Our customers run routine fluorescence assays in university and water laboratories, and they share one instrument between several users. We need a benchtop fluorescence spectrophotometer that reads one cuvette at a time, for 1,000 instruments a year.

1. It takes the standard 12.5 x 12.5 x 45 mm cuvette, whose light axis lies 8.5 mm above its base.
2. Customers own mounted excitation filters, 25 mm across and 3.5 mm thick, for 300 to 700 nm. Users must be able to change them without tools.
3. Emission is scanned from 200 to 900 nm, in steps of 0.5 nm or finer, with a band no wider than 12 nm.
4. It stands on 500 x 500 mm, without its mains lead, and is used under a shelf 450 mm above the bench.
5. One person carries it: 15 kg at most.
6. It runs on 110 or 230 V through an IEC C14 inlet, in rooms of 10 to 35 °C. Nothing a user can touch gets hotter than 70 °C.
7. Opening the sample chamber by 15 mm must already have blocked the excitation light and made the detector safe, even if the power has failed.
8. The chamber holds a 20 ml spill and stands wiping with 70% ethanol.
9. It reads correctly in a lit room, alone or with a computer through USB type B.
10. A service engineer changes the light source without taking the main housing apart.
11. Parts and assembly cost no more than 2,800 euros.

We are a small instrument maker with a sheet-metal and machine shop; mouldings and castings are bought to our drawings. We can't polish or coat glass. One trained person aligns every instrument, which leaves 90 minutes for each.

# The design

**What the light has to do**

Fluorescence is weak, and the exciting light is strong. I therefore collect the emission at 90 degrees to the excitation, and the plan becomes an L with the cuvette at its corner.

Excitation needs any wavelength from 300 to 700 nm. LEDs each cover a few tens of nanometres, so that range would need a bank of them. One 150 W xenon arc covers it all, and the customer's filter picks the wavelength. A second monochromator would replace the filters, but it would add another grating, drive and alignment, and customers already own filters.

For the emission, a photomultiplier gives gain where the signal is small. It sits behind one scanning grating monochromator.

**Folding the path into 500 mm**

The lamp stands at the rear left, 290 mm behind the cuvette. The monochromator lies to the right, its far wall 248 mm from the cuvette. Putting the lamp directly behind the chamber would save most of the 178 mm between the two lens blocks, but the depth is available and the distance keeps 150 W away from the sample.

Everything optical is carried by one 6 mm aluminium plate, with the beam 40 mm above it. The plate weighs about 1.5 kg. In steel it would be 4.2 kg, taking the instrument from 11.5 to about 14.3 kg and using up nearly all of the limit. Three pillars carry the plate over a galvanised chassis with the supplies and the main board.

**From arc to cuvette**

All lenses are bought 25 mm fused silica singlets, since we can't make glass. A 35 mm condenser makes the beam roughly parallel. A 65 mm lens focuses it in the cuvette, enlarging the arc 65 / 35 = 1.9 times. A black tube joins the two blocks.

The filter sits in a carrier that lifts out by its grip; an O-ring holds the filter in its 25.2 mm seat. The cuvette stands in a 12.9 mm pocket, 30 mm deep, so 15 mm remains to hold. Two leaf springs push it against the opposite walls. Light enters by a 5 mm hole and leaves by a slot. A second slot lies opposite the emission lens, so that the lens looks at no lit wall.

**Wavelength from a screw**

The emission lens, of 30 mm focal length, stands midway between cuvette and entrance slit and images one on the other at full size. The monochromator has two mirrors of 100 mm focal length, a 1,200 line/mm grating and 30 degrees between its beams. Its wavelength is 2 x 833 nm x cos 15° x sin θ, or 1,610 nm x sin θ.

A motor directly on the grating would move 1.8 degrees a step, about 50 nm. I use a 60 mm arm, pushed by a slider on an M8 lead screw. The slider's travel follows sin θ, so wavelength is linear: 60 / 1,610 = 0.037 mm per nanometre. A 200-step motor on a 1.25 mm pitch gives 0.00625 mm, or 0.17 nm, per step. A spring holds the arm's pin against the slider and takes up the nut's play.

The pin runs from -1 to 35 mm off centre. It needs 7.5 mm for 200 nm and 33.5 mm for 900 nm.

Both slits are 1.2 mm wide. The band is 1.2 / 100 x 833 nm x the cosine of the angle of incidence, which gives 9.5 to 10.0 nm over the scan.

**A chamber that makes itself safe**

A solenoid shutter needs power and a driver. Instead, a button on the lid holds a sprung rocker down. When the lid lifts, the spring swings a 25 mm blade across the beam, and a microswitch under the rocker cuts the photomultiplier's supply. The treadle rises about 10 mm under a button 127 mm from the hinge, so the blade is home at 4 to 5 degrees of lid.

The chamber is a seamless black tub. Every hole in its floor passes through a boss standing 3 mm above the floor, which gives about 94 x 100 x 3 mm, or some 25 ml after the bosses. Its top edge sinks into foam in the lid to keep room light out.

**150 W beside a plastic cover**

The lamp burns in a finned aluminium house inside a sheet-metal duct. The fan draws air through the duct and blows it out on the left. With 200 W in an assumed 25 m³/h, the air warms by 200 / (1.2 x 1,005 x 0.0069) = 24 K. The lamp supply is enabled by the fan's 12 V, through a 70 °C cut-out that is reset by hand.

Ignition puts up to 30 kV on the lower electrode. Steatite carries it, with about 30 mm of air to the nearest screw. That is too little: in an uneven field IEC 60664-1 asks for 40 mm at 30 kV. Before release the gap must grow to that, or a supply must be chosen that strikes the lamp with 20 kV at most, for which 25 mm is enough. The top of the lamp is free to grow. The lamp comes out upward through a chimney, once cap and baffle are off.

**How the shop's means shape the pieces**

- Cover, tub, lid and hood are injection moulded in flame-retardant ABS. Folded sheet would need many welded pieces for the sloping console and the sunken deck. Cover and tub have 3 mm walls, draft, and slides for their side openings.
- The chamber liner and chimney cap are moulded in glass-filled PBT.
- The monochromator box is a gravity die casting with 2 degrees of draft, milled on its seats. From solid, it would start as 128 x 104 x 64 mm, or 2.3 kg, and become mostly chips.
- Chassis, duct, brackets, shutter and chimney are laser cut and bent in our own shop.
- Lens blocks, cuvette holder and filter parts are milled; shafts and bearing housing are turned.
- Lamp, supplies, fan, motor, bearings, optics, photomultiplier and switches are bought.

**Building and aligning**

1. Feet and mains parts go on the tub, then the chassis with supplies and main board goes in and is wired.
2. On the bench plate, the liner and the monochromator come first, then the grating drive and mirrors.
3. Photomultiplier, filter block, shutter, cuvette holder, lenses, lamp, fan and duct follow.
4. The rubber seam band goes onto the tub's rim, the bench into the tub, and the baffle onto the lamp house.
5. The cover, carrying panel and lid, is screwed from below. Chimney and cap close the top.

The mirrors are tilted with a key through 5 mm holes in the box's end wall, with its lid on; tape then covers the holes. Three sprung screws, reached through the chimney, centre the arc.

**Check against the brief**

1. Cuvette: met; the beam is 8.5 mm above the pocket's floor.
2. Filters: the size and the tool-free change are met. Light at the sample from 300 to 700 nm is to be tested, because single lenses shift their focus with wavelength.
3. Emission: met in range, with 0.17 nm steps and a band of at most 10.0 nm by geometry. The signal at both ends of the range is to be tested, because the emission lens also shifts its focus.
4. Space: met; about 422 x 443 mm over hood and switches, and 378 mm high as the lid swings.
5. Mass: met at an estimated 11.5 kg.
6. Mains: met; both supplies take 100 to 240 V. Surface temperature is to be tested: in a 35 °C room the air leaves at about 59 °C.
7. Opening: met by geometry, at 11 to 12 mm of lid opening, and by spring alone.
8. Spill: met at about 25 ml. Ethanol on painted faces is to be tested.
9. Room light: to be tested. Readings above 600 nm: missed, because second-order light adds to them. Display, four keys and USB type B are provided.
10. Lamp change: met; the main housing stays shut.
11. Cost: not costed; parts and assembly must be priced at 1,000 a year against the 2,800 euros before release. One monochromator, catalogue optics and our own sheet metal serve it.

The 90 minutes for alignment are to be tested.

Besides the ignition gap, three weak spots remain. There is no order-sorting filter, so scattered 365 nm light also appears at 730 nm. Before release, a long-pass filter that stops light up to 460 nm must be added, which moves in only for readings above 550 nm; both limits leave room for the bands of the slits and the excitation filter. A stalled fan that still has its 12 V is noticed only when the cut-out gets hot. The chimney may pass 70 °C before that, so before release the lamp must be made to go out when the fan stops turning, and the heat that still rises afterwards has to be measured. The model still lacks both the long-pass filter and this shutdown of the lamp. The bench plate's edge clears the fan's lower screws by little more than 1 mm, so the fan bracket must be bent true to within half of that.

design.py (build123d, millimetres) builds the pieces and their assembly, and ends with product, the parts list, where each made piece names the folder of its shop programs. Its other words: bodies: what moves as one, the first standing still; joins: how the copies of a body hold; joints: a tree, each at 0 in the pose drawn; after: joints that move first; holds_by: the pair that keeps a setting, or hand, or load; loose: taken away before the rest moves; stops: copies that meet at the end of a range; couples: gears, screws, belts and cables; followers: pushed along until they touch; springs: their two ends; cables: drawn only; order: each copy with the way it comes from, and how far; show: about six seconds of the product at work; comes_out: pulls right out; along: threaded on before the wire is fixed; tube: a soft hose that may be pinched shut; bends: pressed aside as the other moves; yearly: how many are made in a year; spec: the ratings, loads, sizes and flows of such a product; harnesses: wires and cables with their ends, holds and runs, cut to length. Part 1 of 4:

FILE: design.py
"""Benchtop fluorescence spectrophotometer: xenon lamp, excitation filter, cuvette, grating monochromator,"""
from functools import cache
from math import asin, cos, degrees, dist, radians, sin, tan

from build123d import *


# Shells
WIDTH, DEPTH, CORNER, WALL, DRAFT = 390, 440, 14, 3, 2
SEAM, BAND_H, BAND_WEB, BAND_LIP = 116, 6, 2, 1.2
TUB_TOP, COVER_Z = SEAM - BAND_WEB / 2, SEAM + BAND_WEB / 2
TUB_Z, KNUCKLE_Z, KNUCKLE_R, TUB_TUCK, TUB_DRAFT = 36, 62, 55, 13, 1.5
FOOT_D, FOOT_H = 27, 26
FEET = [(x, y) for x in (-122, 122) for y in (-162, 176)]
NOTCH_W, NOTCH_X, NOTCH_Y, NOTCH_IN, WELL_Z, POST_L = 18, 159, 194, 10.5, 70, 120
POSTS = [(-159, -192), (159, -192), (-168, 198), (168, 198)]  # screw wells
POST_TOP = WELL_Z + WALL + POST_L
PAD_Y, PAD_Z, PAD_TOP = (86, 174), 30, 76
INLET, INLET_PITCH, LAMP_SWITCH, FUSE = (120, 88), 40, (120, 49), (158, 48)  # (y, z) on the left wall
LEDGE_W, SPLAY, EDGE_R, RIDGE_Z, CONSOLE_X, CONSOLE_TILT, BACK_TILT = 4.5, 0.7, 6, 278, 6, 12.5, 14.5
GRILLE, GRILLE_H, GRILLE_PITCH, GRILLE_SLOTS = (153, 177), 72, 6, 13
PORT_D, PORTS, SIDE_PORT = 11, [(-95.5, 156), (-75, 167), (-54.5, 156)], (106, 215)
HOOD_W, HOOD_H, HOOD_T, HOOD_STEP, HOOD_Z, HOOD_SCREWS = 92, 76, 33, 6, 174, [(-36, 18), (36, 18)]


def console_z(y):
    return RIDGE_Z + (y - 22) * tan(radians(CONSOLE_TILT))


def back_z(y):
    return 262 - (y - 79) * tan(radians(BACK_TILT))


def side_x(z, y):
    return WIDTH / 2 - LEDGE_W - (z - COVER_Z) * tan(radians(DRAFT)) - (DEPTH / 2 - y) * tan(radians(SPLAY))


def tub_x(z):
    return WIDTH / 2 - (TUB_TOP - z) * tan(radians(TUB_DRAFT))


HOOD = Pos(side_x(HOOD_Z, GRILLE[0]), GRILLE[0], HOOD_Z) * Rot(0, -DRAFT, -SPLAY) * Plane.YZ.location

# Side outlines: (y, z) or (y, z, radius)
LEDGE = [(-240, 148), (-118, 148, 200), (111, 176, 200), (240, 176)]
DECK = [(-240, 208), (-110, 227, 900), (11, 237, 26), (28, 300)]
CONSOLE = [(-240, console_z(-240)), (22, RIDGE_Z, 60), (71, RIDGE_Z, 9), (79, back_z(79), 12), (240, back_z(240))]

# Light path: the lamp shines forward, the emission leaves to the right
AXIS_X, CELL_Y, LAMP_Y, BEAM_Z = -70, -145, 145, 185
BENCH_Z, BENCH_T = 145, 6
BEAM_H, UNDER = BEAM_Z - BENCH_Z, BENCH_Z - BENCH_T

# Sample tower and lid
TOWER_W, TOWER_BOW, LID_WALL, LID_CROWN, LID_TILT, LID_OPEN = 122, 3, 2.4, 2, 7, 100
HINGE_Y, HINGE_Z, HINGE_R, EAR_X, HINGE_FOOT, HINGE_T, HINGE_L = -80, 237, 3.5, 51, 227, 2, 38
HINGE_SCREWS = [(x, y) for x in (-41, 41) for y in (13, 32)]  # from the middle of the hinge
LID_TOP, EARS = HINGE_Z + HINGE_R, [(AXIS_X + s * EAR_X, HINGE_Y) for s in (-1, 1)]
CEILING, SEAL_T, SEAL_SQUEEZE = LID_TOP - LID_WALL, 5, 1.6
LINER_TOP = CEILING - SEAL_T + SEAL_SQUEEZE
RIM_Z = LINER_TOP - 2
MAGNET, MAGNET_Z, MAGNET_GAP = (AXIS_X, -208.5), 234, 0.5  # lid catch
LINER_W, LINER_L, LINER_T, LINER_DRAFT, LINER_BOSS, LINER_SCREWS = 100, 106, 2, 0.6, 5, [(-38, -38), (38, -38)]
HINGE_PIN_X, HINGE_PIN_L, HINGE_THREAD = EAR_X - 6, 12, 3.6  # ISO 2342 M3


def liner_lean(z):
    return (LINER_TOP - z) * tan(radians(LINER_DRAFT))


# Panel: x across, y up the slope, z out of the console
PANEL = Pos(91, -86, console_z(-86)) * Rot(CONSOLE_TILT, 0, 0)
FACIA = Plane(PANEL)
PANEL_W, PANEL_L, PANEL_RISE, OVERLAY_T = 126, 176, 1, 0.3
WINDOW_W, WINDOW_L, WINDOW_Y, WINDOW_T = 76, 36, 50, 1.5
KEY_W, KEY_L, KEY_RISE, KEY_TRAVEL, KEYS = 11.5, 12, 1, 0.4, [(23 * (k - 1.5), 4) for k in range(4)]
KEY_FIELD, KEY_RELIEF = (110, 40), 0.6  # a recess over which the film is free to flex
PCB_T, PANEL_PCB, PANEL_PCB_Y, PANEL_PCB_Z = 1.6, (112, 96), 33, -8
PANEL_SCREWS = [(-50, 75), (50, 75), (-50, -8), (0, -8), (50, -8)]

# Chimney: corners of its side as (y, z)
CHIMNEY_X, CHIMNEY_W, CHIMNEY_T, CHIMNEY_Y, CHIMNEY_H = -79, 114, 1, (102, 195), (43, 33)
EAVE_FRONT = (CHIMNEY_Y[0] + CHIMNEY_H[0] * sin(radians(BACK_TILT)), back_z(CHIMNEY_Y[0]) + CHIMNEY_H[0] * cos(radians(BACK_TILT)))
EAVE_BACK = (CHIMNEY_Y[1], back_z(CHIMNEY_Y[1]) + CHIMNEY_H[1])
CHIMNEY = Pos(CHIMNEY_X, CHIMNEY_Y[0], back_z(CHIMNEY_Y[0])) * Rot(-BACK_TILT, 0, 0) * Pos(0, 0, CHIMNEY_T)
CAP_TOP, CAP_WALL, ARCH = [(194.5, 281), (122, 313)], 2.5, [(187, 267), (155, 290), (117, 295)]
CAP_SCREWS, CAP_BOSS, CAP_POST_L = [(-122, 130), (-38, 185)], 3.5, 35
CAP_SEAT = CAP_BOSS + CAP_POST_L + CAP_WALL
FLUE = [(-113, 111, 3), (-27, 111, 3), (-27, 179, 3), (-96, 179, 3), (-96, 188, 3), (-113, 188, 3)]  # round the lamp's duct and the earth wire

# Chassis and supplies
CHASSIS_Z, CHASSIS_T = 49, 1.5
CHASSIS_SCREWS = [(-132, -140), (108, -186), (-30, 190), (-132, 55), (150, 100), (5, -70)]
PILLARS, PILLAR_AF = [(-133, -118), (132, -185), (-5, 185)], 14
BALLAST, BALLAST_SIZE, BALLAST_SCREWS = (-67, -30), (110, 170, 55), [(x, y) for x in (-45, 45) for y in (-75, 75)]
SUPPLY, SUPPLY_SIZE, SUPPLY_SCREWS = (45, 5), (82, 99, 30), [(0, -27.5), (0, 27.5)]
SUPPLY_TOP, IGNITER = CHASSIS_Z + SUPPLY_SIZE[2], (-58, 88)
MAIN, MAIN_PCB, MAIN_SCREWS = (87, 162), (130, 90), [(x, y) for x in (-60, 60) for y in (-40, 34)]
MAIN_Z, USB_X = CHASSIS_Z - CHASSIS_T + 10, 42
EARTH, BOND, CHIMNEY_BOND, LUG_T = (-104, 141), (-95, 187), (-44, 58), 1
HANGING = (UNDER, RIDGE_Z - WALL)
TIES = {  # cable tie mounts: x, y, z, turn
    "mains": (-112, 98, CHASSIS_Z, 0), "supply": (-30, 84, CHASSIS_Z, 90), "fan": (-105, 160, CHASSIS_Z, 90), "fan plug": (-15, 160, CHASSIS_Z, 90),
    "signals": (92, 80, CHASSIS_Z, 0), "coax": (112, 20, CHASSIS_Z, 0), "motor": (138, 65, CHASSIS_Z, 0), "tube": (75, -100, CHASSIS_Z, 90),
    "over": (60, 20, SUPPLY_TOP, 0), "cut-out": (-3, 110, BENCH_Z, 0), "lid": (-70, -60, UNDER, 90), "switches": (20, -45, UNDER, 0), "panel": (80, 40, RIDGE_Z - WALL, 0),
}

# Lenses and filter
LENS_D, LENS_EDGE, LENS_CLEAR, RING_D, RING_PITCH, RING_L, RING_RUN = 25, 3, 22, 27, 1, 4, 2.4
BLOCK_W, BLOCK_T, LENS_SEAT, BLOCK_SCREW_X, TUBE_D, TUBE_WALL, TUBE_SEAT = 40, 14, 3, 10, 30, 1.5, 3
FILTER_D, FILTER_T, FILTER_SEAT, GROOVE_D, GROOVE_W = 25, 3.5, 1.5, 26.2, 1.5
CARRIER_W, CARRIER_T, CARRIER_DROP, CARRIER_H, GRIP = 32, 8, 17, 58, (8, 16, 14)
GRIP_Z, CHANNEL = CARRIER_H - CARRIER_DROP - GRIP[1] / 2, CARRIER_T + 0.1
FILTER_Y = CELL_Y + LINER_L / 2 - LINER_T - 1
FILTER = Pos(AXIS_X, FILTER_Y, BEAM_Z)
FILTER_BLOCK_T, FILTER_BLOCK_TOP, FILTER_SCREWS, STOP_D = 20, 20, [(-16, -12), (16, -12)], 16
FLOOR = LINER_BOSS - BEAM_H
CARRIER = FILTER * Rot(90, 0, 0)

# Shutter: a rocker outside the chamber, which a button on the lid's front holds open; points are (right, up) from its rod
ROCKER = Pos(-141, CELL_Y, 190)
ROD_D, SHUTTER_L, SHUTTER_H, SHUTTER_T, SHUTTER_BACK, SHUTTER_SWING, BLADE_D = 5, 112, 12, 1.5, 8, 20, 25
ROD_L, TREADLE, TREADLE_SPAN, TREADLE_TOP = SHUTTER_L + 0.8, 25, (20, 35), SHUTTER_H / 2 + 2 * SHUTTER_T
BLADE = Vector(AXIS_X - ROCKER.position.X, BEAM_Z - ROCKER.position.Z).rotate(Axis.Z, -SHUTTER_SWING)
HEEL, HOOK, HOOK_Y = (3, -28), Vector(-SHUTTER_BACK - SHUTTER_T / 2, -3), ROD_L / 2 - 10
STOP_PIN = Vector(HEEL[0] + 2, HEEL[1]).rotate(Axis.Z, SHUTTER_SWING)
BUTTON, BUTTON_D, BUTTON_NECK, BUTTON_Z = (ROCKER.position.X + TREADLE, -207), 4, 4.5, 229
BRACKET_T, ROCKER_FEET = 2, [(10, -40), (10, 40)]
SWITCH_T, SWITCH_HOLES, SWITCH_PRESS = 6.4, [(-4.75, -9.2), (4.75, -9.2)], 0.9
LID_SWITCH = ROCKER * Pos(TREADLE, ROD_L / 2 + BRACKET_T + SWITCH_T / 2, TREADLE_TOP - SHUTTER_T + SWITCH_PRESS) * Rot(0, 0, 180)

# Cuvette holder, for the standard 12.5 x 12.5 x 45 cuvette with the beam 8.5 above its floor
CELL = Pos(AXIS_X, CELL_Y, BEAM_Z)
POCKET, POCKET_DEPTH, CELL_DROP, COLUMN, HOLDER_BASE = 12.9, 30, 8.5, 20, (72, 36, 7)
HOLDER_TOP, CELL_PLAY = POCKET_DEPTH - CELL_DROP, (POCKET - 12.5) / 2
RELIEF_D, RELIEF_X, LEAD_IN = 4, 5.4, 3
RELIEFS = [(x, y) for x in (-RELIEF_X, RELIEF_X) for y in (-RELIEF_X, RELIEF_X)]
THUMBSCREWS, HOLDER_PINS = [(-28, 0), (28, 0)], [(-18, 12), (18, -10)]
LEAF_W, LEAF_T, LEAF_SCREWS, CELL_WINDOW, LEAF_SLOT_Z = 12, 0.5, [(0, -20), (0, -13)], 5, -3.5

# Czerny-Turner monochromator, 1200 lines a mm
FOCAL, HALF_ANGLE, OFFSET, SLIT_X, SLIT, SLIT_T = 100, 15, 21, 50, (1.2, 10), 0.2
SLIT_SCREWS = [(0, -11.5), (0, 11.5)]
GRATING_X, GRATING_Y = SLIT_X + FOCAL - OFFSET / tan(radians(HALF_ANGLE)), CELL_Y + OFFSET
BOX = Pos(SLIT_X, GRATING_Y, BENCH_Z)
BOX_L, BOX_W, BOX_H, BOX_WALL, BOX_FLOOR = 128, 104, 64, 4, 7
BOX_SEAT = (117, 84, 8.5)  # milled inside: length, width, corner
BOX_SCREWS = [(x, y) for x in (18, 70) for y in (-32, 32)]
BOX_LID_SCREWS = [(x, y) for x in (6, BOX_L - 6) for y in (6 - BOX_W / 2, BOX_W / 2 - 6)]
MIRRORS = [Pos(SLIT_X + FOCAL, GRATING_Y + s * OFFSET, BEAM_Z) * Rot(0, 0, s * HALF_ANGLE / 2) for s in (-1, 1)]
OPTIC, MIRROR_T, GRATING_T, PLATE_T, MIRROR_GAP, MOUNT_T = 25, 5, 6, 4, 5, 3
BRACKET_X = MIRROR_T + PLATE_T + MIRROR_GAP
TILT_SCREWS, BRACKET_SCREWS = [(-11, -16), (11, -16), (0, 16)], [(-8, -9), (-8, 9)]
BARREL_D, BARREL_L, BARREL_SEAT, BARREL_STOP = 32, 71, 12, 14
STOP_L = BARREL_STOP * FOCAL / OPTIC  # the cone of light just fills the mirror
PMT, PMT_Z, PMT_HOUSING = (SLIT_X - SLIT_T - 24, GRATING_Y + OFFSET), BEAM_Z - 50, (46, 44, 74)
PMT_BORE, GASKET_T, GASKET_GAP = 34, 1.5, 1  # for the 32.2 base, JEDEC B11-88

# Sine drive: the pin's offset is 37 micrometres a nanometre
ARM_L, ARM_T, ARM_TAIL, ARM_HUB, PIN_OFFSET, PIN_HOME, TRAVEL, LEAD = 60, 8, 26, 3, 16, -1, 36, 1.25
GRATING_ANGLE = degrees(asin(PIN_OFFSET / ARM_L))
PIVOT = Pos(GRATING_X, GRATING_Y, UNDER)
TURNED = PIVOT * Rot(0, 0, -GRATING_ANGLE)
SHAFT_D, BEARING_D, BEARING_W, SPACER_L, SHOULDER_D, SHOULDER_Z, FLAT = 6, 19, 6, 12, 9, 21, 2.5
STACK, WAVE_H, HOUSING_LIP, HOUSING_BORE = 2 * BEARING_W + SPACER_L, 1, 1.5, BEARING_D + 0.02
ARM_Z = -STACK - ARM_HUB - ARM_T
PIVOT_SCREWS = [(17 * cos(radians(a)), 17 * sin(radians(a))) for a in (0, 120, 240)]
ANCHOR = (GRATING_X + 48, GRATING_Y - 24)
SLIDER_L, BLADE_T, GUIDE_Y, SCREW_DROP = 24, 5, 18, 26
DRIVE = Pos(GRATING_X + PIN_HOME - 1.5 - SLIDER_L, GRATING_Y + 76, UNDER - SCREW_DROP)
FRAME_SPAN, FRAME_H, FRAME_T, FRAME_Y = 80, 50, 5, (-30, 28)
FRAME_SCREWS = [(x, y) for x in (28, 68) for y in (-15, 18)]
MOTOR_SCREWS = [(x, y) for x in (-15.5, 15.5) for y in (-15.5, 15.5)]  # NEMA 17
STRIKER, STRIKER_TIP = (-19, 17), SLIDER_L - BLADE_T - 2  # set to trip the home switch 0.4 before the hard stop
HOME = Location(Plane((STRIKER_TIP + SWITCH_PRESS, STRIKER[0], SCREW_DROP - FRAME_T - SWITCH_T / 2), (0, 1, 0), (1, 0, 0)))

# Lamp: what carries the ignition pulse has 30 mm of air and 45 of creepage
LAMP = Pos(AXIS_X, LAMP_Y, 0)
LAMP_L, FERRULE_D, INSULATOR_T, NUT_POCKET = 150, 12, 8, 3
CLAMP_D, CLAMP_H, CLAMP_BASE, CLAMP_STUD, JAW_D, JAW_L, JAW_BORE, JAW_SLOT = 16, 20, 6, 14, 13.6, 15, 11.9, 3
LAMP_Z = BEAM_Z - LAMP_L / 2
INSULATOR_Z = LAMP_Z - CLAMP_BASE - INSULATOR_T
ADJUSTERS = [(-34, -25), (-34, 25), (34, 25)]  # in three corners of the duct, turned from the chimney
TERMINAL_AF, TERMINAL_GRIP, TERMINAL_CAP = 19, 10, 8
HOUSE, HOUSE_H, FIN, HOUSE_SCREWS, BAFFLE_RISE, PLINTH = 50, 85, 12, [(-20, -20), (20, 20)], 30, 20
GROMMETS = [(AXIS_X + 33, LAMP_Y - 24), (-116, -72)]
CONDENSER_Y, FOCUSER_Y = LAMP_Y - HOUSE / 2 - 1, CELL_Y + SHUTTER_L / 2 + 2
BLOCKS = [Pos(AXIS_X, CONDENSER_Y, BEAM_Z) * Rot(90, 0, 0), Pos(AXIS_X, FOCUSER_Y, BEAM_Z) * Rot(0, 0, 180) * Rot(90, 0, 0)]
TUBE_L = CONDENSER_Y - FOCUSER_Y - 2 * (BLOCK_T - TUBE_SEAT) - 0.4

# Cooling: the fan draws air from case and chimney through the lamp's duct, and blows it out of the grille
DUCT_W, DUCT_L, DUCT_H, DUCT_T, TUNNEL = 80, 62, 111, 1.5, 84
DUCT = Location(Plane((AXIS_X + DUCT_W / 2, LAMP_Y, BENCH_Z), (0, -1, 0), (-1, 0, 0)))
DUCT_FEET = [(DUCT_W / 2 + 10, y) for y in (-13, 13)] + [(x, -DUCT_L / 2 - 10) for x in (-29, 29)]
DUCT_LIP = (DUCT_W / 2 - 2 * DUCT_T - 0.2, GRILLE[1] + TUNNEL / 2 - BENCH_Z)  # lips close the fan's tunnel: reach, height
CUTOUT_Z, CUTOUT_SCREWS = 75, [(0, -12), (0, 12)]
FAN_X, FAN_SIZE, FAN_T, FAN_BORE, FAN_FOAM = -151.2, 80, 25, 76, 7
FAN = Location(Plane((FAN_X, *GRILLE), (0, 1, 0), (1, 0, 0)))
FAN_SCREWS, FAN_FEET = [(x, y) for x in (-35.75, 35.75) for y in (-35.75, 35.75)], [(FAN_X + 18, GRILLE[0] + y) for y in (-10, 10)]

# Snap action of the two rocker switches: a sprung plunger rides over the contact blade's crest; depths are from the pivot
TOGGLE_TILT, TOGGLE_SKIRT, TRUNNION_D, STEM_D, STEM_L, PLUNGER_D, PLUNGER_L, SPRING_SEAT = 10, 2, 2, 5, 10, 3, 6, 1
CREST, RAMP, CONTACT_L, CONTACT_W, CONTACT_T = 11, 20, 10, 4, 0.6
MAINS_ROCKER, LAMP_ROCKER, MAINS_ROCKER_X = (12, 16), (18, 20), 15
RAMP_FOOT = CREST + CONTACT_L / 2 * tan(radians(RAMP))
CONTACT_BED = [(CONTACT_L / 2, -RAMP_FOOT - CONTACT_T), (0, -CREST - CONTACT_T), (-CONTACT_L / 2, -RAMP_FOOT - CONTACT_T)]
PLUNGER_TOP = PLUNGER_L - PLUNGER_D / 2 - (CREST * cos(radians(RAMP)) - PLUNGER_D / 2) / cos(radians(RAMP + TOGGLE_TILT))

# Coil springs: wire, outside, active coils, free length, fitted length
TAIL = (TURNED * Pos(0, -ARM_TAIL, ARM_Z - 4)).position
PULL = (Vector(*ANCHOR, TAIL.Z) - TAIL).normalized()
ARM_SPRING = (0.5, 5, 40, 29, round(dist(ANCHOR, (TAIL.X, TAIL.Y)) - 4, 2))
SHUTTER_SPRING = (0.35, 4, 20, 15, round((HOOK - STOP_PIN).length - 4.6, 2))
MIRROR_SPRING = (0.5, 5, 4, 9, MIRROR_GAP)
LAMP_SPRING = (1, 7, 14, 43, UNDER - INSULATOR_Z - INSULATOR_T)
MAINS_TOGGLE_SPRING = (0.4, 3, 9, 9.5, round(SPRING_SEAT - PLUNGER_TOP, 2))
LAMP_TOGGLE_SPRING = (0.45, 3, 9, 9.2, MAINS_TOGGLE_SPRING[4])

TIGHT = 0.025  # dowel pins in reamed holes
PITCH = {2: 0.4, 2.5: 0.45, 3: 0.5, 4: 0.7, 5: 0.8, 8: 1.25}
CENTRE, CUT, KEEP = [(0, 0)], Mode.SUBTRACT, Mode.INTERSECT


# ---- Features
def shifted(points, by):
    return [(x + by[0], y + by[1]) for x, y in points]


def plan(place, points):
    """Points of a placed piece, seen from above."""
    return [tuple((place * Pos(*p)).position)[:2] for p in points]


def outline(points):
    """A face through (x, y) or, with a rounded corner, (x, y, radius)."""
    face = Face(Wire.make_polygon([p[:2] for p in points]))
    for x, y, radius in (p for p in points if len(p) == 3):
        face = face.fillet_2d(radius, [face.vertices().sort_by_distance((x, y, 0))[0]])
    return face if face.normal_at().Z > 0 else -face


def prism(points, z0, z1, on=Plane.XY, mode=Mode.ADD):
    extrude(on.offset(z0) * outline(points), z1 - z0, mode=mode)


def slab(w, l, z0, z1, at=CENTRE, on=Plane.XY, r=0, taper=0, mode=Mode.ADD):
    """Rectangles w x l at z0, drawn to z1."""
    with BuildSketch(on.offset(z0)) as s, Locations(*at):
        RectangleRounded(w, l, r) if r else Rectangle(w, l)
    extrude([face if z1 > z0 else -face for face in s.sketch.faces()], abs(z1 - z0), taper=taper, mode=mode)


def boss(d, z0, z1, at=CENTRE, on=Plane.XY, taper=0, mode=Mode.ADD):
    """Circles of d at z0, drawn to z1."""
    length, feet = abs(z1 - z0), [Plane(on.from_local_coords((x, y, z0)), on.x_dir, on.z_dir * (z1 - z0)) for x, y in at]
    add([Solid.make_cone(d / 2, d / 2 - length * tan(radians(taper)), length, foot) if taper else Solid.make_cylinder(d / 2, length, foot) for foot in feet], mode=mode)


def hole(d, z0, z1, at=CENTRE, on=Plane.XY, taper=0):
    boss(d, z0, z1, at, on, taper, CUT)


def tapped(d, z0, z1, at=CENTRE, on=Plane.XY):
    """Blind threads from z0 to z1, drilled three pitches deeper."""
    hole(d, z0, z1, at, on)
    hole(d - PITCH[d], z0, z1 + 3 * PITCH[d] * (1 if z1 > z0 else -1), at, on)


def turned(profile, mode=Mode.ADD):
    """A body of revolution about z from (radius, z)."""
    revolve(Plane.XZ * outline(profile), Axis.Z, mode=mode)


def fold(x, y, turn, width, t, angle=90, on=Plane.XY):
    """A bend of radius t up from the edge of a sheet that lies under a plane; gives the inner plane of the wall after it."""
    root = on.location * Pos(x, y, t) * Rot(0, 0, turn)
    revolve(root * Pos(0, 0, -1.5 * t) * Face.make_rect(width, t, Plane.XZ), Axis(root.position, Plane(root).x_dir), angle)
    return Plane(root * Rot(angle, 0, 0) * Pos(0, 0, -t))


def flange(x, y, turn, width, t, height, wide=None, angle=90, on=Plane.XY):
    """A bend and a plain wall, height from the sheet's top face."""
    wall = fold(x, y, turn, width, t, angle, on)
    slab(wide or width, height - t, 0, -t, [(0, (height - t) / 2)], wall)
    return wall


def reverse(wall, t):
    """The other face of a sheet, for a bend the other way."""
    return Plane(wall.offset(-t).origin, -wall.x_dir, -wall.z_dir)


def hexagon(across, z0, z1, mode=Mode.ADD, on=Plane.XY):
    with BuildSketch(on.offset(z0)) as s:
        RegularPolygon(across / 2, 6, major_radius=False)
    extrude(s.sketch, z1 - z0, mode=mode)


def under(points, inset):
    """Keeps what lies under a side outline, less inset."""
    with BuildSketch(Plane.YZ) as s:
        add(outline([(points[0][0], 100), *points, (points[-1][0], 100)]))
        if inset:
            offset(amount=-inset, kind=Kind.INTERSECTION)
    extrude(s.sketch, WIDTH, both=True, mode=KEEP)


def brow(part):
    """The edges between a body's upright walls and its top."""
    low = part.bounding_box().min.Z + 1
    walls = [e for f in part.faces() if f.bounding_box().min.Z < low for e in f.edges()]
    return [e for f in part.faces() if f.bounding_box().min.Z > low for e in f.edges() if e in walls]


# ---- Shells
@cache
def tub_body(inset):
    """The tub as a solid; with an inset, the room inside it."""
    side = [(WIDTH / 2 - TUB_TUCK + inset / 3, TUB_Z + inset), (tub_x(KNUCKLE_Z), KNUCKLE_Z, KNUCKLE_R - inset), (tub_x(TUB_TOP + inset), TUB_TOP + inset)]
    with BuildPart() as p:
        for plane, longer, mode in ((Plane.XZ, 0, Mode.ADD), (Plane.YZ, (DEPTH - WIDTH) / 2, KEEP)):
            half = [(x + longer - inset, *rest) for x, *rest in side]
            prism([*half, *((-x, *rest) for x, *rest in half[::-1])], -DEPTH, DEPTH, plane, mode)
        fillet([e for e in p.edges() if e.bounding_box().size.Z > 1], CORNER - inset)
        fillet(p.edges().group_by(Axis.Z)[0], EDGE_R - inset)
        for z, lean in ((PAD_Z + inset, 1.5), (PAD_TOP, 0)):  # flat for the mains parts
            with BuildSketch(Plane.XY.offset(z)), Locations((inset - tub_x(z), sum(PAD_Y) / 2)):
                Rectangle(34 - 2 * (inset + lean), PAD_Y[1] - PAD_Y[0] - 2 * (inset + lean), align=(Align.MIN, Align.CENTER))
        loft(ruled=True)
        boss(FOOT_D - 2 * inset, FOOT_H + inset, TUB_Z + 5, FEET, taper=-5)
        notch = NOTCH_W + 2 * inset, 2 * (NOTCH_IN + inset)
        slab(*notch, WELL_Z - 2 + inset, PAD_Z, [(s * NOTCH_X, -DEPTH / 2) for s in (-1, 1)], r=1 + inset, taper=-1, mode=CUT)
        slab(*notch[::-1], WELL_Z + 2 + inset, PAD_Z, [(s * WIDTH / 2, NOTCH_Y) for s in (-1, 1)], r=1 + inset, taper=-1, mode=CUT)
        hole(10 + 2 * inset, WELL_Z + inset, PAD_Z, POSTS, taper=-1)
    return p.part


@cache
def mains_openings():
    with BuildPart() as p:
        x0, x1 = -WIDTH / 2 - 5, -WIDTH / 2 + 7
        slab(47.4, 27.8, x0, x1, [INLET], Plane.YZ, r=1)  # IEC C14 module
        boss(3.4, x0, x1, shifted([(0, -INLET_PITCH / 2), (0, INLET_PITCH / 2)], INLET), Plane.YZ)
        slab(27.4, 22.4, x0, x1, [LAMP_SWITCH], Plane.YZ)
        boss(12.4, x0, x1, [FUSE], Plane.YZ)
        slab(12, 2, x0, x1, shifted([FUSE], (0, 6.3)), Plane.YZ, mode=CUT)  # a flat keys the fuse holder
    return p.part


@cache
def usb_opening():
    with BuildPart() as p:
        slab(17, 16, -DEPTH / 2 - 5, -DEPTH / 2 + 12, [(MAIN[0] + USB_X, MAIN_Z + PCB_T + 5.5)], Plane.XZ, r=2, taper=1)  # USB-B
    return p.part


def make_tub():
    floor = TUB_Z + WALL
    with BuildPart() as p:
        add(tub_body(0))
        add(tub_body(WALL), mode=CUT)
        boss(8.5, floor + 3, FOOT_H + 1, FEET, taper=-1)
        hole(3.5, FOOT_H, floor + 1, FEET, taper=0.5)
        boss(10, CHASSIS_Z - CHASSIS_T, floor - 1, CHASSIS_SCREWS, taper=-1)
        hole(5, CHASSIS_Z - CHASSIS_T, floor - 0.5, CHASSIS_SCREWS)
        boss(16, WELL_Z + WALL, WELL_Z + WALL + 4, POSTS, taper=1)  # funnels for the cover's posts
        hole(8.6, WELL_Z + WALL, WELL_Z + WALL + 4, POSTS, taper=-30)
        hole(4.5, WELL_Z, WELL_Z + WALL, POSTS)
        slab(3, 40, TUB_Z, floor, [(9 * k, 130) for k in range(-8, 9)], mode=CUT)  # floor vents
        add([mains_openings(), usb_opening()], mode=CUT)
    return p.part


@cache
def tower(inset):
    """The upright body that the sample tower and its lid are cut from."""
    half, front = TOWER_W / 2 - inset, inset + 0.1 - DEPTH / 2
    with BuildPart() as p:
        with BuildSketch(Plane((AXIS_X, 0, COVER_Z + 1))) as s:
            with BuildLine():
                bow = ThreePointArc((-half, front + TOWER_BOW), (0, front), (half, front + TOWER_BOW))
                Polyline(bow @ 1, (half, 0), (-half, 0), bow @ 0)
            make_face()
            fillet(s.vertices().group_by(Axis.Y)[0], EDGE_R - inset)
        extrude(amount=135, taper=0.6)
    return p.part


def upper(inset):
    """The cover above the ledge: the console's outline, with the deck sunk into its left side."""
    z, r, wall = COVER_Z + 10, CORNER - 3 - inset, CONSOLE_X + inset
    y = side_x(z, DEPTH / 2) - inset + (DEPTH - WIDTH) / 2
    with BuildPart() as hollow:
        with BuildSketch(Plane.YZ):
            add(outline([*DECK, (-240, 300)]))
            if inset:
                offset(amount=inset, kind=Kind.INTERSECTION)
        extrude(amount=WIDTH, both=True)
        prism([(wall - 1, 190), (wall + 3, 310), (WIDTH, 310), (WIDTH, 190)], -DEPTH, DEPTH, Plane.XZ, CUT)
        fillet([e for e in hollow.faces().sort_by(Axis.X)[-1].edges() if e.center().Z < 290 and e.center().Y > -230], 4 + inset)
    with BuildPart() as p:
        extrude(Pos(0, 0, z) * outline([(s * (side_x(z, v) - inset), v, r) for s in (1, -1) for v in (1 - y, y)[::s]]), RIDGE_Z - COVER_Z, taper=DRAFT)
        under(CONSOLE, inset)
        add(hollow.part, mode=CUT)
        fillet(p.edges().sort_by_distance((wall, -100, console_z(-100)))[0], 8 - inset)
        fillet(brow(p.part), EDGE_R - inset)
    return p.part


def sill_z(y):
    """The sloping face of the tower under the lid."""
    return HINGE_Z - HINGE_R - 0.6 + (y - HINGE_Y) * tan(radians(LID_TILT))


@cache
def cover_body(inset):
    """The cover as a solid; with an inset, the room inside it."""
    lean = radians(LID_OPEN - 90)
    stop = HINGE_Y + (HINGE_R + 0.1 + HINGE_R * sin(lean)) / cos(lean)  # the open lid leans on this edge
    with BuildPart() as skirt:
        slab(WIDTH - 2 * inset, DEPTH - 2 * inset, COVER_Z, 185, r=CORNER - inset, taper=DRAFT)
        under(LEDGE, inset)
        fillet(brow(skirt.part), 4 - inset)
    with BuildPart() as sill:
        add(tower(inset))
        under([(-240, sill_z(-240)), (stop - 0.2, sill_z(HINGE_Y) + 0.2), (stop, LID_TOP), (-8, 234.5)], inset)
        if not inset:
            fillet([e for e in sill.edges() if e.center().Z > 235 and abs(e.tangent_at().Y) > 0.9], 3)
    with BuildPart() as p:
        add(upper(inset))
        add(sill.part)
        if not inset:
            fillet([e for e in p.edges(Select.NEW) if e.center().Z > 150], 2)
        add(skirt.part)
    return p.part


@cache
def cover_openings():
    """What the left, right and front walls are pierced by."""
    x, y = WIDTH / 2, DEPTH / 2
    slots = [(GRILLE[0] + GRILLE_PITCH * (k - GRILLE_SLOTS // 2), GRILLE[1]) for k in range(GRILLE_SLOTS)]
    with BuildPart() as left:
        slab(3, GRILLE_H, -x - 4, -x + 13, slots, Plane.YZ, taper=0.7)
        boss(PORT_D, -x - 4, -x + 14, [SIDE_PORT], Plane.YZ)
    with BuildPart() as right:  # air inlet under the hood
        slab(3, GRILLE_H - 14, x + 4, x - 13, slots[2:-2], Plane.YZ, taper=0.7)
        boss(4.8, x + 4, x - 13, shifted(HOOD_SCREWS, (GRILLE[0], HOOD_Z)), Plane.YZ)
    with BuildPart() as front:
        boss(PORT_D, y + 4, y - 7, PORTS, Plane.XZ)
    return left.part, right.part, front.part


def cover_moulding():
    well, hinge, studs = [(AXIS_X, CELL_Y)], shifted(HINGE_SCREWS, (AXIS_X, HINGE_Y)), plan(PANEL * Pos(0, 0, PANEL_PCB_Z + 2.5), PANEL_SCREWS)
    with BuildPart() as room:  # bosses
        add(cover_body(WALL))
        boss(9, POST_TOP, 240, POSTS, taper=-0.6, mode=CUT)
        boss(8, HINGE_FOOT, 245, hinge, taper=-1, mode=CUT)
        slab(2, HINGE_L + 6, HINGE_FOOT + 0.5, 245, [(x, HINGE_Y + HINGE_L / 2 + 4) for x, _ in hinge[::2]], taper=-0.6, mode=CUT)  # ribs bear the open lid's leverage
        for x, y in studs:
            boss(8.5, console_z(y) - 10, console_z(y), [(x, y)], taper=-1, mode=CUT)
        slab(PANEL_W, PANEL_L, PANEL_PCB_Z, PANEL_PCB_Z - 5, on=FACIA)
        for x, y in CAP_SCREWS:
            boss(9.5, back_z(y) - 6, 260, [(x, y)], taper=-1, mode=CUT)
    with BuildPart() as p:
        add(cover_body(0))
        slab(LINER_W + 7.4, LINER_L + 7.4, RIM_Z, 214, well, r=4, taper=-0.6)  # rim against spills
        boss(9, MAGNET_Z, 214, [MAGNET], taper=-0.6)
        slab(PANEL_W + 3, PANEL_L + 3, PANEL_RISE, -1, on=FACIA, r=4, taper=-20)
        add(room.part, mode=CUT)
        slab(LINER_W + 3.4, LINER_L + 3.4, RIM_Z, 210, well, r=2, taper=0.6, mode=CUT)
        slab(BUTTON_D + 2, 10, 219, 212, shifted([BUTTON], (0, -1.5)), r=2.5, taper=1, mode=CUT)  # too narrow for a finger
        hole(6.04, MAGNET_Z - 3 - MAGNET_GAP, MAGNET_Z, [MAGNET])
        hole(5, 212, MAGNET_Z - 6.5, [MAGNET], taper=1)
        slab(HINGE_T + 1, 2 * HINGE_R + 0.8, 226, LID_TOP, EARS, taper=0.6, mode=CUT)
        slab(HINGE_T + 1.2, 6, 226, HINGE_Z + 2, shifted(EARS, (0, 6)), taper=0.6, mode=CUT)
        hole(5, POST_TOP, POST_TOP + 8, POSTS)
        for (x, y), top in zip(POSTS, (211, 226, 228, 228)):
            hole(4.6, POST_TOP, top, [(x, y)], taper=0.6)
        hole(2.8, HINGE_FOOT, HINGE_FOOT + 8.5, hinge, taper=0.5)
        for x, y in studs:
            hole(2.8, console_z(y) - 10, console_z(y) - 2.5, [(x, y)], taper=1)
        slab(WINDOW_W + 8.4, WINDOW_L + 8.4, PANEL_RISE - WINDOW_T, 2, [(0, WINDOW_Y)], FACIA, taper=-15, mode=CUT)
        slab(WINDOW_W, WINDOW_L, -WALL - 0.5, 0, [(0, WINDOW_Y)], FACIA, taper=-15, mode=CUT)
        slab(KEY_W + 1, KEY_L + 1, -WALL - 0.5, 2, KEYS, FACIA, taper=-15, mode=CUT)
        slab(*KEY_FIELD, PANEL_RISE - KEY_RELIEF, 2, [(0, KEYS[0][1])], FACIA, r=4, taper=-15, mode=CUT)
        extrude(Pos(0, 0, 256) * -outline(FLUE), 30, taper=-1, mode=CUT)
        for x, y in CAP_SCREWS:
            boss(9.5, back_z(y) + CAP_BOSS, back_z(y) - 1.5, [(x, y)], taper=-1)
            hole(5, back_z(y) + CAP_BOSS - 8, 260, [(x, y)])
            hole(4.4, 220, 260, [(x, y)])
        add(cover_openings(), mode=CUT)
    return p.part


def make_cover():
    with BuildPart() as p:
        add(cover_moulding())
        hole(4, PANEL_PCB_Z, PANEL_PCB_Z + 6, PANEL_SCREWS, FACIA)  # drilled square to the panel for inserts
        hole(4, PANEL_PCB_Z + 6, PANEL_PCB_Z + 7.18, PANEL_SCREWS, FACIA, taper=59)
    return p.part


@cache
def lid_room():
    with BuildPart() as p:
        add(tower(LID_WALL))
        under([(-240, CEILING), (HINGE_Y - 0.5, CEILING), (HINGE_Y + 1, 200)], 0)
        slab(16, 8, HINGE_Z - HINGE_R + 0.2, LID_TOP, [(AXIS_X + s * (EAR_X + 1), HINGE_Y) for s in (-1, 1)], taper=-1, mode=CUT)  # knuckles
        boss(9, MAGNET_Z, LID_TOP, [MAGNET], taper=-1, mode=CUT)
        boss(6.04, MAGNET_Z - 1, MAGNET_Z + 3, [MAGNET])
        boss(8, BUTTON_Z, LID_TOP, [BUTTON], taper=-1, mode=CUT)
        boss(4, BUTTON_Z, BUTTON_Z + 5, [BUTTON])
        boss(3.6, BUTTON_Z, CEILING, [BUTTON], taper=1)
    return p.part


@cache
def hinge_hole(side):
    """The pin slides through knuckle and ear, and its end screws into the inner knuckle"""
    with BuildPart() as p:
        for d, x in ((3.05, HINGE_PIN_X + HINGE_THREAD), (2.5, HINGE_PIN_X - 2)):
            boss(d, AXIS_X + side * x, AXIS_X + side * TOWER_W, [(HINGE_Y, HINGE_Z)], Plane.YZ)
    return p.part


def make_lid():
    back, half = HINGE_Y + HINGE_R, TOWER_W / 2 + 1
    with BuildPart() as p:
        for y, crown in ((-DEPTH / 2 - 1, LID_CROWN), (back, 0)):
            with BuildSketch(Plane((AXIS_X, y, LID_TOP), (1, 0, 0), (0, -1, 0))):
                with BuildLine():
                    Polyline((-half, 0), (-half, -35), (half, -35), (half, 0))
                    ThreePointArc((half, 0), (0, crown), (-half, 0)) if crown else Line((half, 0), (-half, 0))
                make_face()
        loft(ruled=True)
        add(tower(0), mode=KEEP)
        fillet(brow(p.part), HINGE_R)
        edge = [(-240, sill_z(-240) + 0.7), (back + 0.1, sill_z(back) + 0.7, 3), (back - 0.1, HINGE_Z + 0.5)]
        prism([*edge, (back + 5, HINGE_Z), (back + 5, 200), (-240, 200)], AXIS_X - half, AXIS_X + half, Plane.YZ, CUT)
        add(lid_room(), mode=CUT)
        slab(HINGE_T + 0.9, 8.4, 230, 245, EARS, taper=0.6, mode=CUT)  # for the hinge's ears
        add([hinge_hole(s) for s in (-1, 1)], mode=CUT)
    return p.part


def make_lid_seal():
    """Soft open-cell foam that the liner's edge sinks into"""
    with BuildPart() as p:
        slab(LINER_W + 9, LINER_L + 9, 0, SEAL_T, r=4)
        slab(LINER_W - 8, LINER_L - 8, 0, SEAL_T, r=2, mode=CUT)
    return p.part


def make_hinge_bracket():
    """A channel on two rows of screws, which bears the open lid's leverage"""
    t, rise, front = HINGE_T, HINGE_Z - HINGE_FOOT, -HINGE_R
    half, middle, nose = EAR_X - 1.5 * t, (HINGE_L + front) / 2, HINGE_R * cos(radians(45))
    with BuildPart() as p:
        slab(2 * half, HINGE_L - front, -t, 0, [(0, middle)])
        hole(3.8, -t, 0, HINGE_SCREWS)
        for s in (-1, 1):
            fold(s * half, middle, -90 * s, HINGE_L - front, t)
            side = s * EAR_X - t / 2, s * EAR_X + t / 2
            prism([(front, t), (HINGE_L, t), (HINGE_L, rise - 3, 1), (2 * nose + 3, rise - 3, 2), (nose, rise + nose), (front, rise)], *side, Plane.YZ)
            boss(2 * HINGE_R, *side, [(0, rise)], Plane.YZ)
            hole(3.2, *side, [(0, rise)], Plane.YZ)
    return p.part


def make_band():
    """An H section that takes the rims of tub and cover."""
    with BuildPart() as p:
        for inset, z0, z1, mode in ((-BAND_LIP - 0.1, 0, BAND_H / 2, Mode.ADD), (-0.1, BAND_WEB / 2, BAND_H / 2, CUT), (WALL + 0.2, 0, BAND_H / 2, Mode.ADD), (WALL + 0.2 + BAND_LIP, 0, BAND_H / 2, CUT)):
            slab(WIDTH - 2 * inset, DEPTH - 2 * inset, z0, z1, r=CORNER - inset, mode=mode)
        mirror(about=Plane.XY)
    return p.part


@cache
def hood_body(inset):
    with BuildPart() as p:
        slab(HOOD_W - 2 * inset, HOOD_H + 2 * inset, 0, HOOD_T - inset, [(0, -2 * inset)], r=3.5 - inset, taper=1)  # open below
        fillet(brow(p.part), 2.8 - inset)
    return p.part


def make_hood():
    with BuildPart() as p:
        add(hood_body(0))
        add(hood_body(2.2), mode=CUT)
        boss(8.4, 0, HOOD_T - 1, HOOD_SCREWS, taper=-0.6)
        hole(3.6, 0, HOOD_T - 1.8, HOOD_SCREWS, taper=0.5)
        prism([(6, 0), (2, HOOD_STEP), (-HOOD_H, HOOD_STEP), (-HOOD_H, 0)], -HOOD_W, HOOD_W, Plane.YZ, CUT)
    return p.part


def make_chimney():
    t, half, length = CHIMNEY_T, CHIMNEY_W / 2, (CHIMNEY_Y[1] - CHIMNEY_Y[0]) / cos(radians(BACK_TILT))
    y0, y1 = 2 * t, length - 2 * t * tan(radians(45 + BACK_TILT / 2))
    sloped = lambda points: [(x - CHIMNEY_X, (y - CHIMNEY_Y[0]) / cos(radians(BACK_TILT)), *r) for x, y, *r in points]
    front, back = (Plane(CHIMNEY).to_local_coords(Vector(CHIMNEY_X, *eave)) for eave in (EAVE_FRONT, EAVE_BACK))
    gap = (back - front).normalized() * (t + 0.3)
    with BuildPart() as p:
        slab(CHIMNEY_W - 4 * t, y1 - y0, 0, -t, [(0, (y0 + y1) / 2)])  # floor
        prism(sloped(FLUE), -t, 0, mode=CUT)
        hole(10.6, -t, 0, sloped(CAP_SCREWS))
        hole(4, -t, 0, [CHIMNEY_BOND])
        flange(0, y0, 180, CHIMNEY_W - 4 * t, t, front.Z - 0.2, CHIMNEY_W)
        flange(0, y1, 0, CHIMNEY_W - 4 * t, t, CHIMNEY_H[1] - (length - y1) + t - 0.1, CHIMNEY_W, 90 + BACK_TILT)
        for s in (-1, 1):
            wall = fold(s * (half - 2 * t), (y0 + y1) / 2, -90 * s, y1 - y0, t)
            corners = [Vector(0, y0, t), Vector(0, t + 0.3, 3 * t), front + gap, back - gap, Vector(0, y1 + 0.2, 3 * t), Vector(0, y1, t)]
            prism([tuple(wall.to_local_coords(c))[:2] for c in corners], -t, 0, wall)
    return p.part


@cache
def cap_body(inset):
    """The cap as a solid; with an inset, the room inside it."""
    front, back = (tuple(2 * a - b for a, b in zip(eave, top)) for eave, top in ((EAVE_FRONT, CAP_TOP[1]), (EAVE_BACK, CAP_TOP[0])))
    eaves = Plane((CHIMNEY_X, *EAVE_FRONT), (1, 0, 0), (0, EAVE_FRONT[1] - EAVE_BACK[1], EAVE_BACK[0] - EAVE_FRONT[0]))
    with BuildPart() as p:
        slab(CHIMNEY_W - 2 * inset, 300, 0, 30, on=eaves, taper=13)
        with BuildSketch(Plane.YZ):
            add(outline([front, back, *CAP_TOP]))
            if inset:
                offset(amount=-inset, kind=Kind.INTERSECTION)
        extrude(amount=WIDTH, both=True, mode=KEEP)
    return p.part


@cache
def arches():
    with BuildPart() as p:
        with BuildSketch(Plane.YZ.offset(CHIMNEY_X)):
            with BuildLine():
                ThreePointArc(*ARCH)
                Line(ARCH[2], ARCH[0])
            make_face()
        extrude(amount=CHIMNEY_W / 2 + 1, both=True)
    return p.part


def make_chimney_cap():
    with BuildPart() as wells:
        for x, y in CAP_SCREWS:
            boss(12, back_z(y) + CAP_SEAT - CAP_WALL, 320, [(x, y)], taper=-1)
        under(CAP_TOP[::-1], 1)
    with BuildPart() as p:
        add(cap_body(0))
        add([cap_body(CAP_WALL), arches()], mode=CUT)
        add(wells.part)
        for x, y in CAP_SCREWS:
            hole(8, back_z(y) + CAP_SEAT, 320, [(x, y)], taper=-1)
        hole(4.5, 260, 320, CAP_SCREWS)
    return p.part


def make_foot():
    with BuildPart() as p:
        turned([(5.5, 0), (10.5, 0, 1.5), (FOOT_D / 2 - 0.3, 16, 30), (FOOT_D / 2, FOOT_H), (2.25, FOOT_H), (2.25, FOOT_H - 5), (5, FOOT_H - 5)])
    return p.part


def make_plug():
    """A blanking plug: a bead on its hollow stem holds it, and a nail goes under its bevelled rim."""
    r = PORT_D / 2
    with BuildPart() as p:
        turned([(0, 1.8), (7.5, 1.8, 0.8), (7.5, 0.7), (6.5, 0), (r - 0.05, 0), (r - 0.05, -1.8), (r + 0.3, -4), (r - 0.6, -6.5), (r - 1.6, -6.5), (r - 1.7, -0.2), (0, -0.2)])
    return p.part


def make_overlay():
    """One film with four embossed keys, stuck down round the keys' field and onto the window's rim."""
    with BuildPart() as p:
        slab(PANEL_W, PANEL_L, 0, OVERLAY_T, r=3)
        slab(WINDOW_W, WINDOW_L, 0, OVERLAY_T, [(0, WINDOW_Y)], r=1, mode=CUT)
        for z, mode in ((OVERLAY_T, Mode.ADD), (0, CUT)):
            slab(KEY_W + 2 * KEY_RISE, KEY_L + 2 * KEY_RISE, z, z + KEY_RISE, KEYS, r=1 + KEY_RISE, taper=45, mode=mode)
    return p.part


def make_window():
    with BuildPart() as p:
        slab(WINDOW_W + 8, WINDOW_L + 8, 0, WINDOW_T, r=2)
    return p.part


# ---- Chassis and bench
def make_chassis():
    t = CHASSIS_T
    with BuildPart() as p:
        prism([(-138, -197, 3), (146, -197, 3), (146, -176, 2), (167, -176), (167, 176), (154, 176, 2), (154, 203, 3), (-125, 203, 3), (-125, 72, 2), (-146, 72), (-146, -176), (-138, -176, 2)], -t, 0)
        flange(167, 0, -90, 352, t, 14)
        flange(-146, -52, 90, 248, t, 14)
        hole(4.8, -t, 0, CHASSIS_SCREWS)
        hole(5.5, -t, 0, PILLARS)
        hole(3.4, -t, 0, shifted(BALLAST_SCREWS, BALLAST) + shifted(SUPPLY_SCREWS, SUPPLY))
        hole(4.2, -t, 0, shifted(MAIN_SCREWS, MAIN))
        hole(4, -t, 0, [EARTH, BOND])
    return p.part


def make_pillar():
    length = UNDER - CHASSIS_Z
    with BuildPart() as p:
        hexagon(PILLAR_AF, 0, length)
        tapped(5, 0, 13)
        tapped(5, length, length - 13)
    return p.part


BLOCK_SCREWS = [plan(place, [(s * BLOCK_SCREW_X, 0, BLOCK_T / 2) for s in (-1, 1)]) for place in BLOCKS]
SOCKET_SCREWS = [(0, -21.5), (0, 21.5)]


def make_bench():
    """The optical bench; its top is z = 0."""
    t = BENCH_T
    with BuildPart() as p:
        prism([(-146, -203, 5), (146, -203, 5), (146, -180, 5), (180, -180, 5), (180, -14, 5), (8, -14, 15), (8, 196, 5), (-146, 196, 5)], -t, 0)
        hole(44, -t, 0, [(AXIS_X, LAMP_Y)])
        hole(PMT_BORE, -t, 0, [PMT])
        hole(16, -t, 0, [(GRATING_X, GRATING_Y)])
        hole(8, -t, 0, GROMMETS)
        hole(5.5, -t, 0, PILLARS)
        hole(4.5, -t, 0, plan(LAMP, ADJUSTERS + HOUSE_SCREWS) + plan(DRIVE, FRAME_SCREWS) + plan(FILTER, FILTER_SCREWS) + BLOCK_SCREWS[0] + BLOCK_SCREWS[1])
        hole(4, -t, 0, plan(BOX, BOX_SCREWS) + plan(CELL, THUMBSCREWS + LINER_SCREWS) + [ANCHOR, BOND])
        hole(4 - TIGHT, -t, 0, plan(CELL, HOLDER_PINS))
        hole(3, -t, 0, plan(PIVOT, PIVOT_SCREWS) + plan(LAMP, DUCT_FEET) + plan(ROCKER, ROCKER_FEET) + shifted(SOCKET_SCREWS, PMT) + FAN_FEET)
    return p.part


def make_main_board():
    with BuildPart() as p:
        slab(*MAIN_PCB, 0, PCB_T)
        hole(3.2, 0, PCB_T, MAIN_SCREWS)
    return p.part


def make_panel_board():
    with BuildPart() as p:
        slab(*PANEL_PCB, 0, PCB_T, [(0, PANEL_PCB_Y)])
        hole(3.2, 0, PCB_T, PANEL_SCREWS)
    return p.part

# ---- Lamp and cooling
def make_lamp_house():
    """A finned extrusion, standing on z = 0."""
    half = HOUSE / 2
    with BuildPart() as p:
        with BuildSketch() as s:
            Rectangle(HOUSE, HOUSE)
            with GridLocations(0, 6.4, 1, 6):
                Rectangle(HOUSE + 2 * FIN, 2.2)
            add(outline([(x * a, y * b) for x, y in ((1, 1), (-1, 1), (-1, -1), (1, -1)) for a, b in ((half - 4, 13), (13, half - 4))[:: x * y]]), mode=CUT)
            fillet(s.vertices(), 1)
        extrude(amount=HOUSE_H)
        hole(20, half, 0, [(0, BEAM_H - PLINTH)], Plane.XZ)
        tapped(4, 0, 12, HOUSE_SCREWS)
        tapped(3, HOUSE_H, HOUSE_H - 8, HOUSE_SCREWS)
    return p.part


def make_baffle():
    """Roofs the lamp house; its skirts hide the arc from the arches of the cap."""
    with BuildPart() as p:
        slab(HOUSE + 2, HOUSE + 4, 0, -1)
        hole(3.4, 0, -1, [(x, -y) for x, y in HOUSE_SCREWS])
        for s, gap in ((-1, 0), (1, 12)):  # the anode's lead passes the gap
            flange(s * (HOUSE / 2 + 1), -gap / 2, -90 * s, HOUSE + 4 - gap, 1, BAFFLE_RISE - 1)
    return p.part


def make_lamp_bushing():
    """Keeps the house's heat off the bench; its skirt screens the bench from the cathode and leads air up the lamp."""
    with BuildPart() as p:
        slab(HOUSE, HOUSE, 0, PLINTH, r=3)
        boss(43, LAMP_Z + 2 - BENCH_Z, 0)
        hole(34, LAMP_Z - BENCH_Z, PLINTH)
        hole(4.8, 0, PLINTH, HOUSE_SCREWS)
    return p.part


def make_insulator():
    """Three ribbed arms, each with a pocket for an adjuster's nut."""
    t = INSULATOR_T
    with BuildPart() as p:
        boss(22, 0, t)
        for x, y in ADJUSTERS:
            arm, reach = Plane((x, y), (-x, -y), (0, 0, 1)), dist((x, y), (0, 0))
            slab(reach + 7, 14, 0, t, [(reach / 2 - 3.5, 0)], arm, r=4)
            slab(3, 22, -4, t + 4, [(9, 0), (16, 0)], arm, r=1)
            hexagon(7.3, 0, NUT_POCKET, CUT, arm)
        hole(4.6, 0, t, ADJUSTERS)
        hole(8.4, 0, t)
    return p.part


SOCKET = [(CLAMP_D / 2 - 0.3, CLAMP_H), (JAW_BORE / 2, CLAMP_H - 2.5), (JAW_BORE / 2, CLAMP_H - 4), (FERRULE_D / 2 + 0.03, CLAMP_H - 5), (FERRULE_D / 2 + 0.03, 0)]


def make_lamp_clamp():
    """Four sprung jaws, drawn free, behind a cone: the lamp pushes in from the chimney, down to z = 0."""
    r, foot = CLAMP_D / 2, -CLAMP_BASE - CLAMP_STUD
    with BuildPart() as p:
        turned([(0, foot), (3.4, foot), (4, foot + 0.6), (4, -CLAMP_BASE), (r, -CLAMP_BASE), (r, CLAMP_H), *SOCKET, (0, 0)])
        turned([(JAW_D / 2, CLAMP_H - JAW_L), (r, CLAMP_H - JAW_L), (r, CLAMP_H - 3), (JAW_D / 2, CLAMP_H - 3)], CUT)
        for size in ((CLAMP_D, JAW_SLOT), (JAW_SLOT, CLAMP_D)):
            slab(*size, CLAMP_H - JAW_L, CLAMP_H, mode=CUT)
        tapped(4, foot, foot + 8)
    return p.part


def make_lamp_terminal():
    """A hexagon, held by a spanner while its lead is screwed on; only then it goes on the anode's end, at z = 0."""
    with BuildPart() as p:
        hexagon(TERMINAL_AF, -TERMINAL_GRIP, TERMINAL_CAP)
        hole(FERRULE_D + 0.1, -TERMINAL_GRIP, 0)
        hole(4, 0, TERMINAL_CAP)
        hole(3, 0, TERMINAL_AF / 2, [(0, -TERMINAL_GRIP / 2)], Plane.XZ)
    return p.part


def make_lamp_duct():
    """The right and rear walls round the lamp house, which rise through the cover and shield it; z points to the fan."""
    t, depth = DUCT_T, DUCT_W / 2 + DUCT_LIP[0] - DUCT_T
    with BuildPart() as p:
        slab(DUCT_L, DUCT_H - 2 * t, 0, -t, [(t, DUCT_H / 2 + t)])
        hole(2.3, 0, -t, shifted(CUTOUT_SCREWS, (0, CUTOUT_Z)))
        flange(0, 2 * t, 180, 38, t, 13, on=reverse(Plane.XY, t))
        hole(3.4, 0, -t, [(y, DUCT_W / 2 - x) for x, y in DUCT_FEET[:2]], Plane.XZ)
        wall = fold(t - DUCT_L / 2, DUCT_H / 2 + t, 90, DUCT_H - 2 * t, t)
        slab(DUCT_H, depth, 0, -t, [(-t, depth / 2)], wall)
        flange((DUCT_H - DUCT_LIP[1]) / 2 + t, depth, 0, DUCT_LIP[1], t, 20, on=reverse(wall, t))
    return p.part


def make_duct_front():
    """Straddles the condenser."""
    t, (x, high) = DUCT_T, DUCT_LIP
    with BuildPart() as p:
        prism([(-x, 2 * t), (DUCT_W / 2 - 0.2, 2 * t), (DUCT_W / 2 - 0.2, DUCT_H), (-x, DUCT_H)], -t, 0)
        slab(BLOCK_W + 2, 2 * BEAM_H + BLOCK_W + 2, 0, -t, r=2, mode=CUT)
        flange(-x, high / 2 + t, 90, high - 2 * t, t, 20)
        for u, v in DUCT_FEET[2:]:
            flange(u, 2 * t, 180, 12, t, 13)
            hole(3.4, 0, -t, [(u, -v - DUCT_L / 2 - t)], Plane.XZ)
    return p.part


def make_fan_bracket():
    """A tunnel from the fan to the lamp's duct; its roof turns up as the duct's fourth wall."""
    t, seat, half, length = DUCT_T, BENCH_Z - GRILLE[1] - DUCT_T, TUNNEL / 2, AXIS_X - DUCT_W / 2 - FAN_X
    with BuildPart() as p:
        prism([(-half, -48, 3), (half, -48, 3), (half, half), (-half, half)], -t, 0)
        hole(FAN_BORE, 0, -t)
        slab(38, 12, 0, -t, [(0, seat + 4)], r=1, mode=CUT)
        slab(32, 6, 0, -t, [(0, seat - 3)])
        hole(5, 0, -t, FAN_SCREWS)
        flange(0, seat, 0, 32, t, 25.5)
        for s in (-1, 1):
            flange(s * half, (half + seat + 2) / 2, -90 * s, half - seat - 2, t, length)
        roof = flange(0, half, 0, TUNNEL, t, length - 2 * t)
        flange(GRILLE[0] - LAMP_Y, length - 3 * t, 0, DUCT_L + 2 * t, t, DUCT_H + seat - half - t, on=reverse(roof, t))
        for d, y in ((3.4, seat + t), (7, half + t)):  # the key passes through the roof
            hole(d, -y, -y - t, [(v - GRILLE[0], u - FAN_X) for u, v in FAN_FEET], Plane.XZ)
    return p.part


def make_fan_foam():
    """Half a ring between fan and grille, so that no warm air comes back; two lie below the wall's step."""
    with BuildPart() as p:
        boss(FAN_BORE + 2 * FAN_FOAM, 0, FAN_FOAM)
        hole(FAN_BORE, 0, FAN_FOAM)
        slab(2 * FAN_SIZE, FAN_SIZE, 0, FAN_FOAM, [(0, FAN_SIZE / 2 + 5)], mode=KEEP)
    return p.part
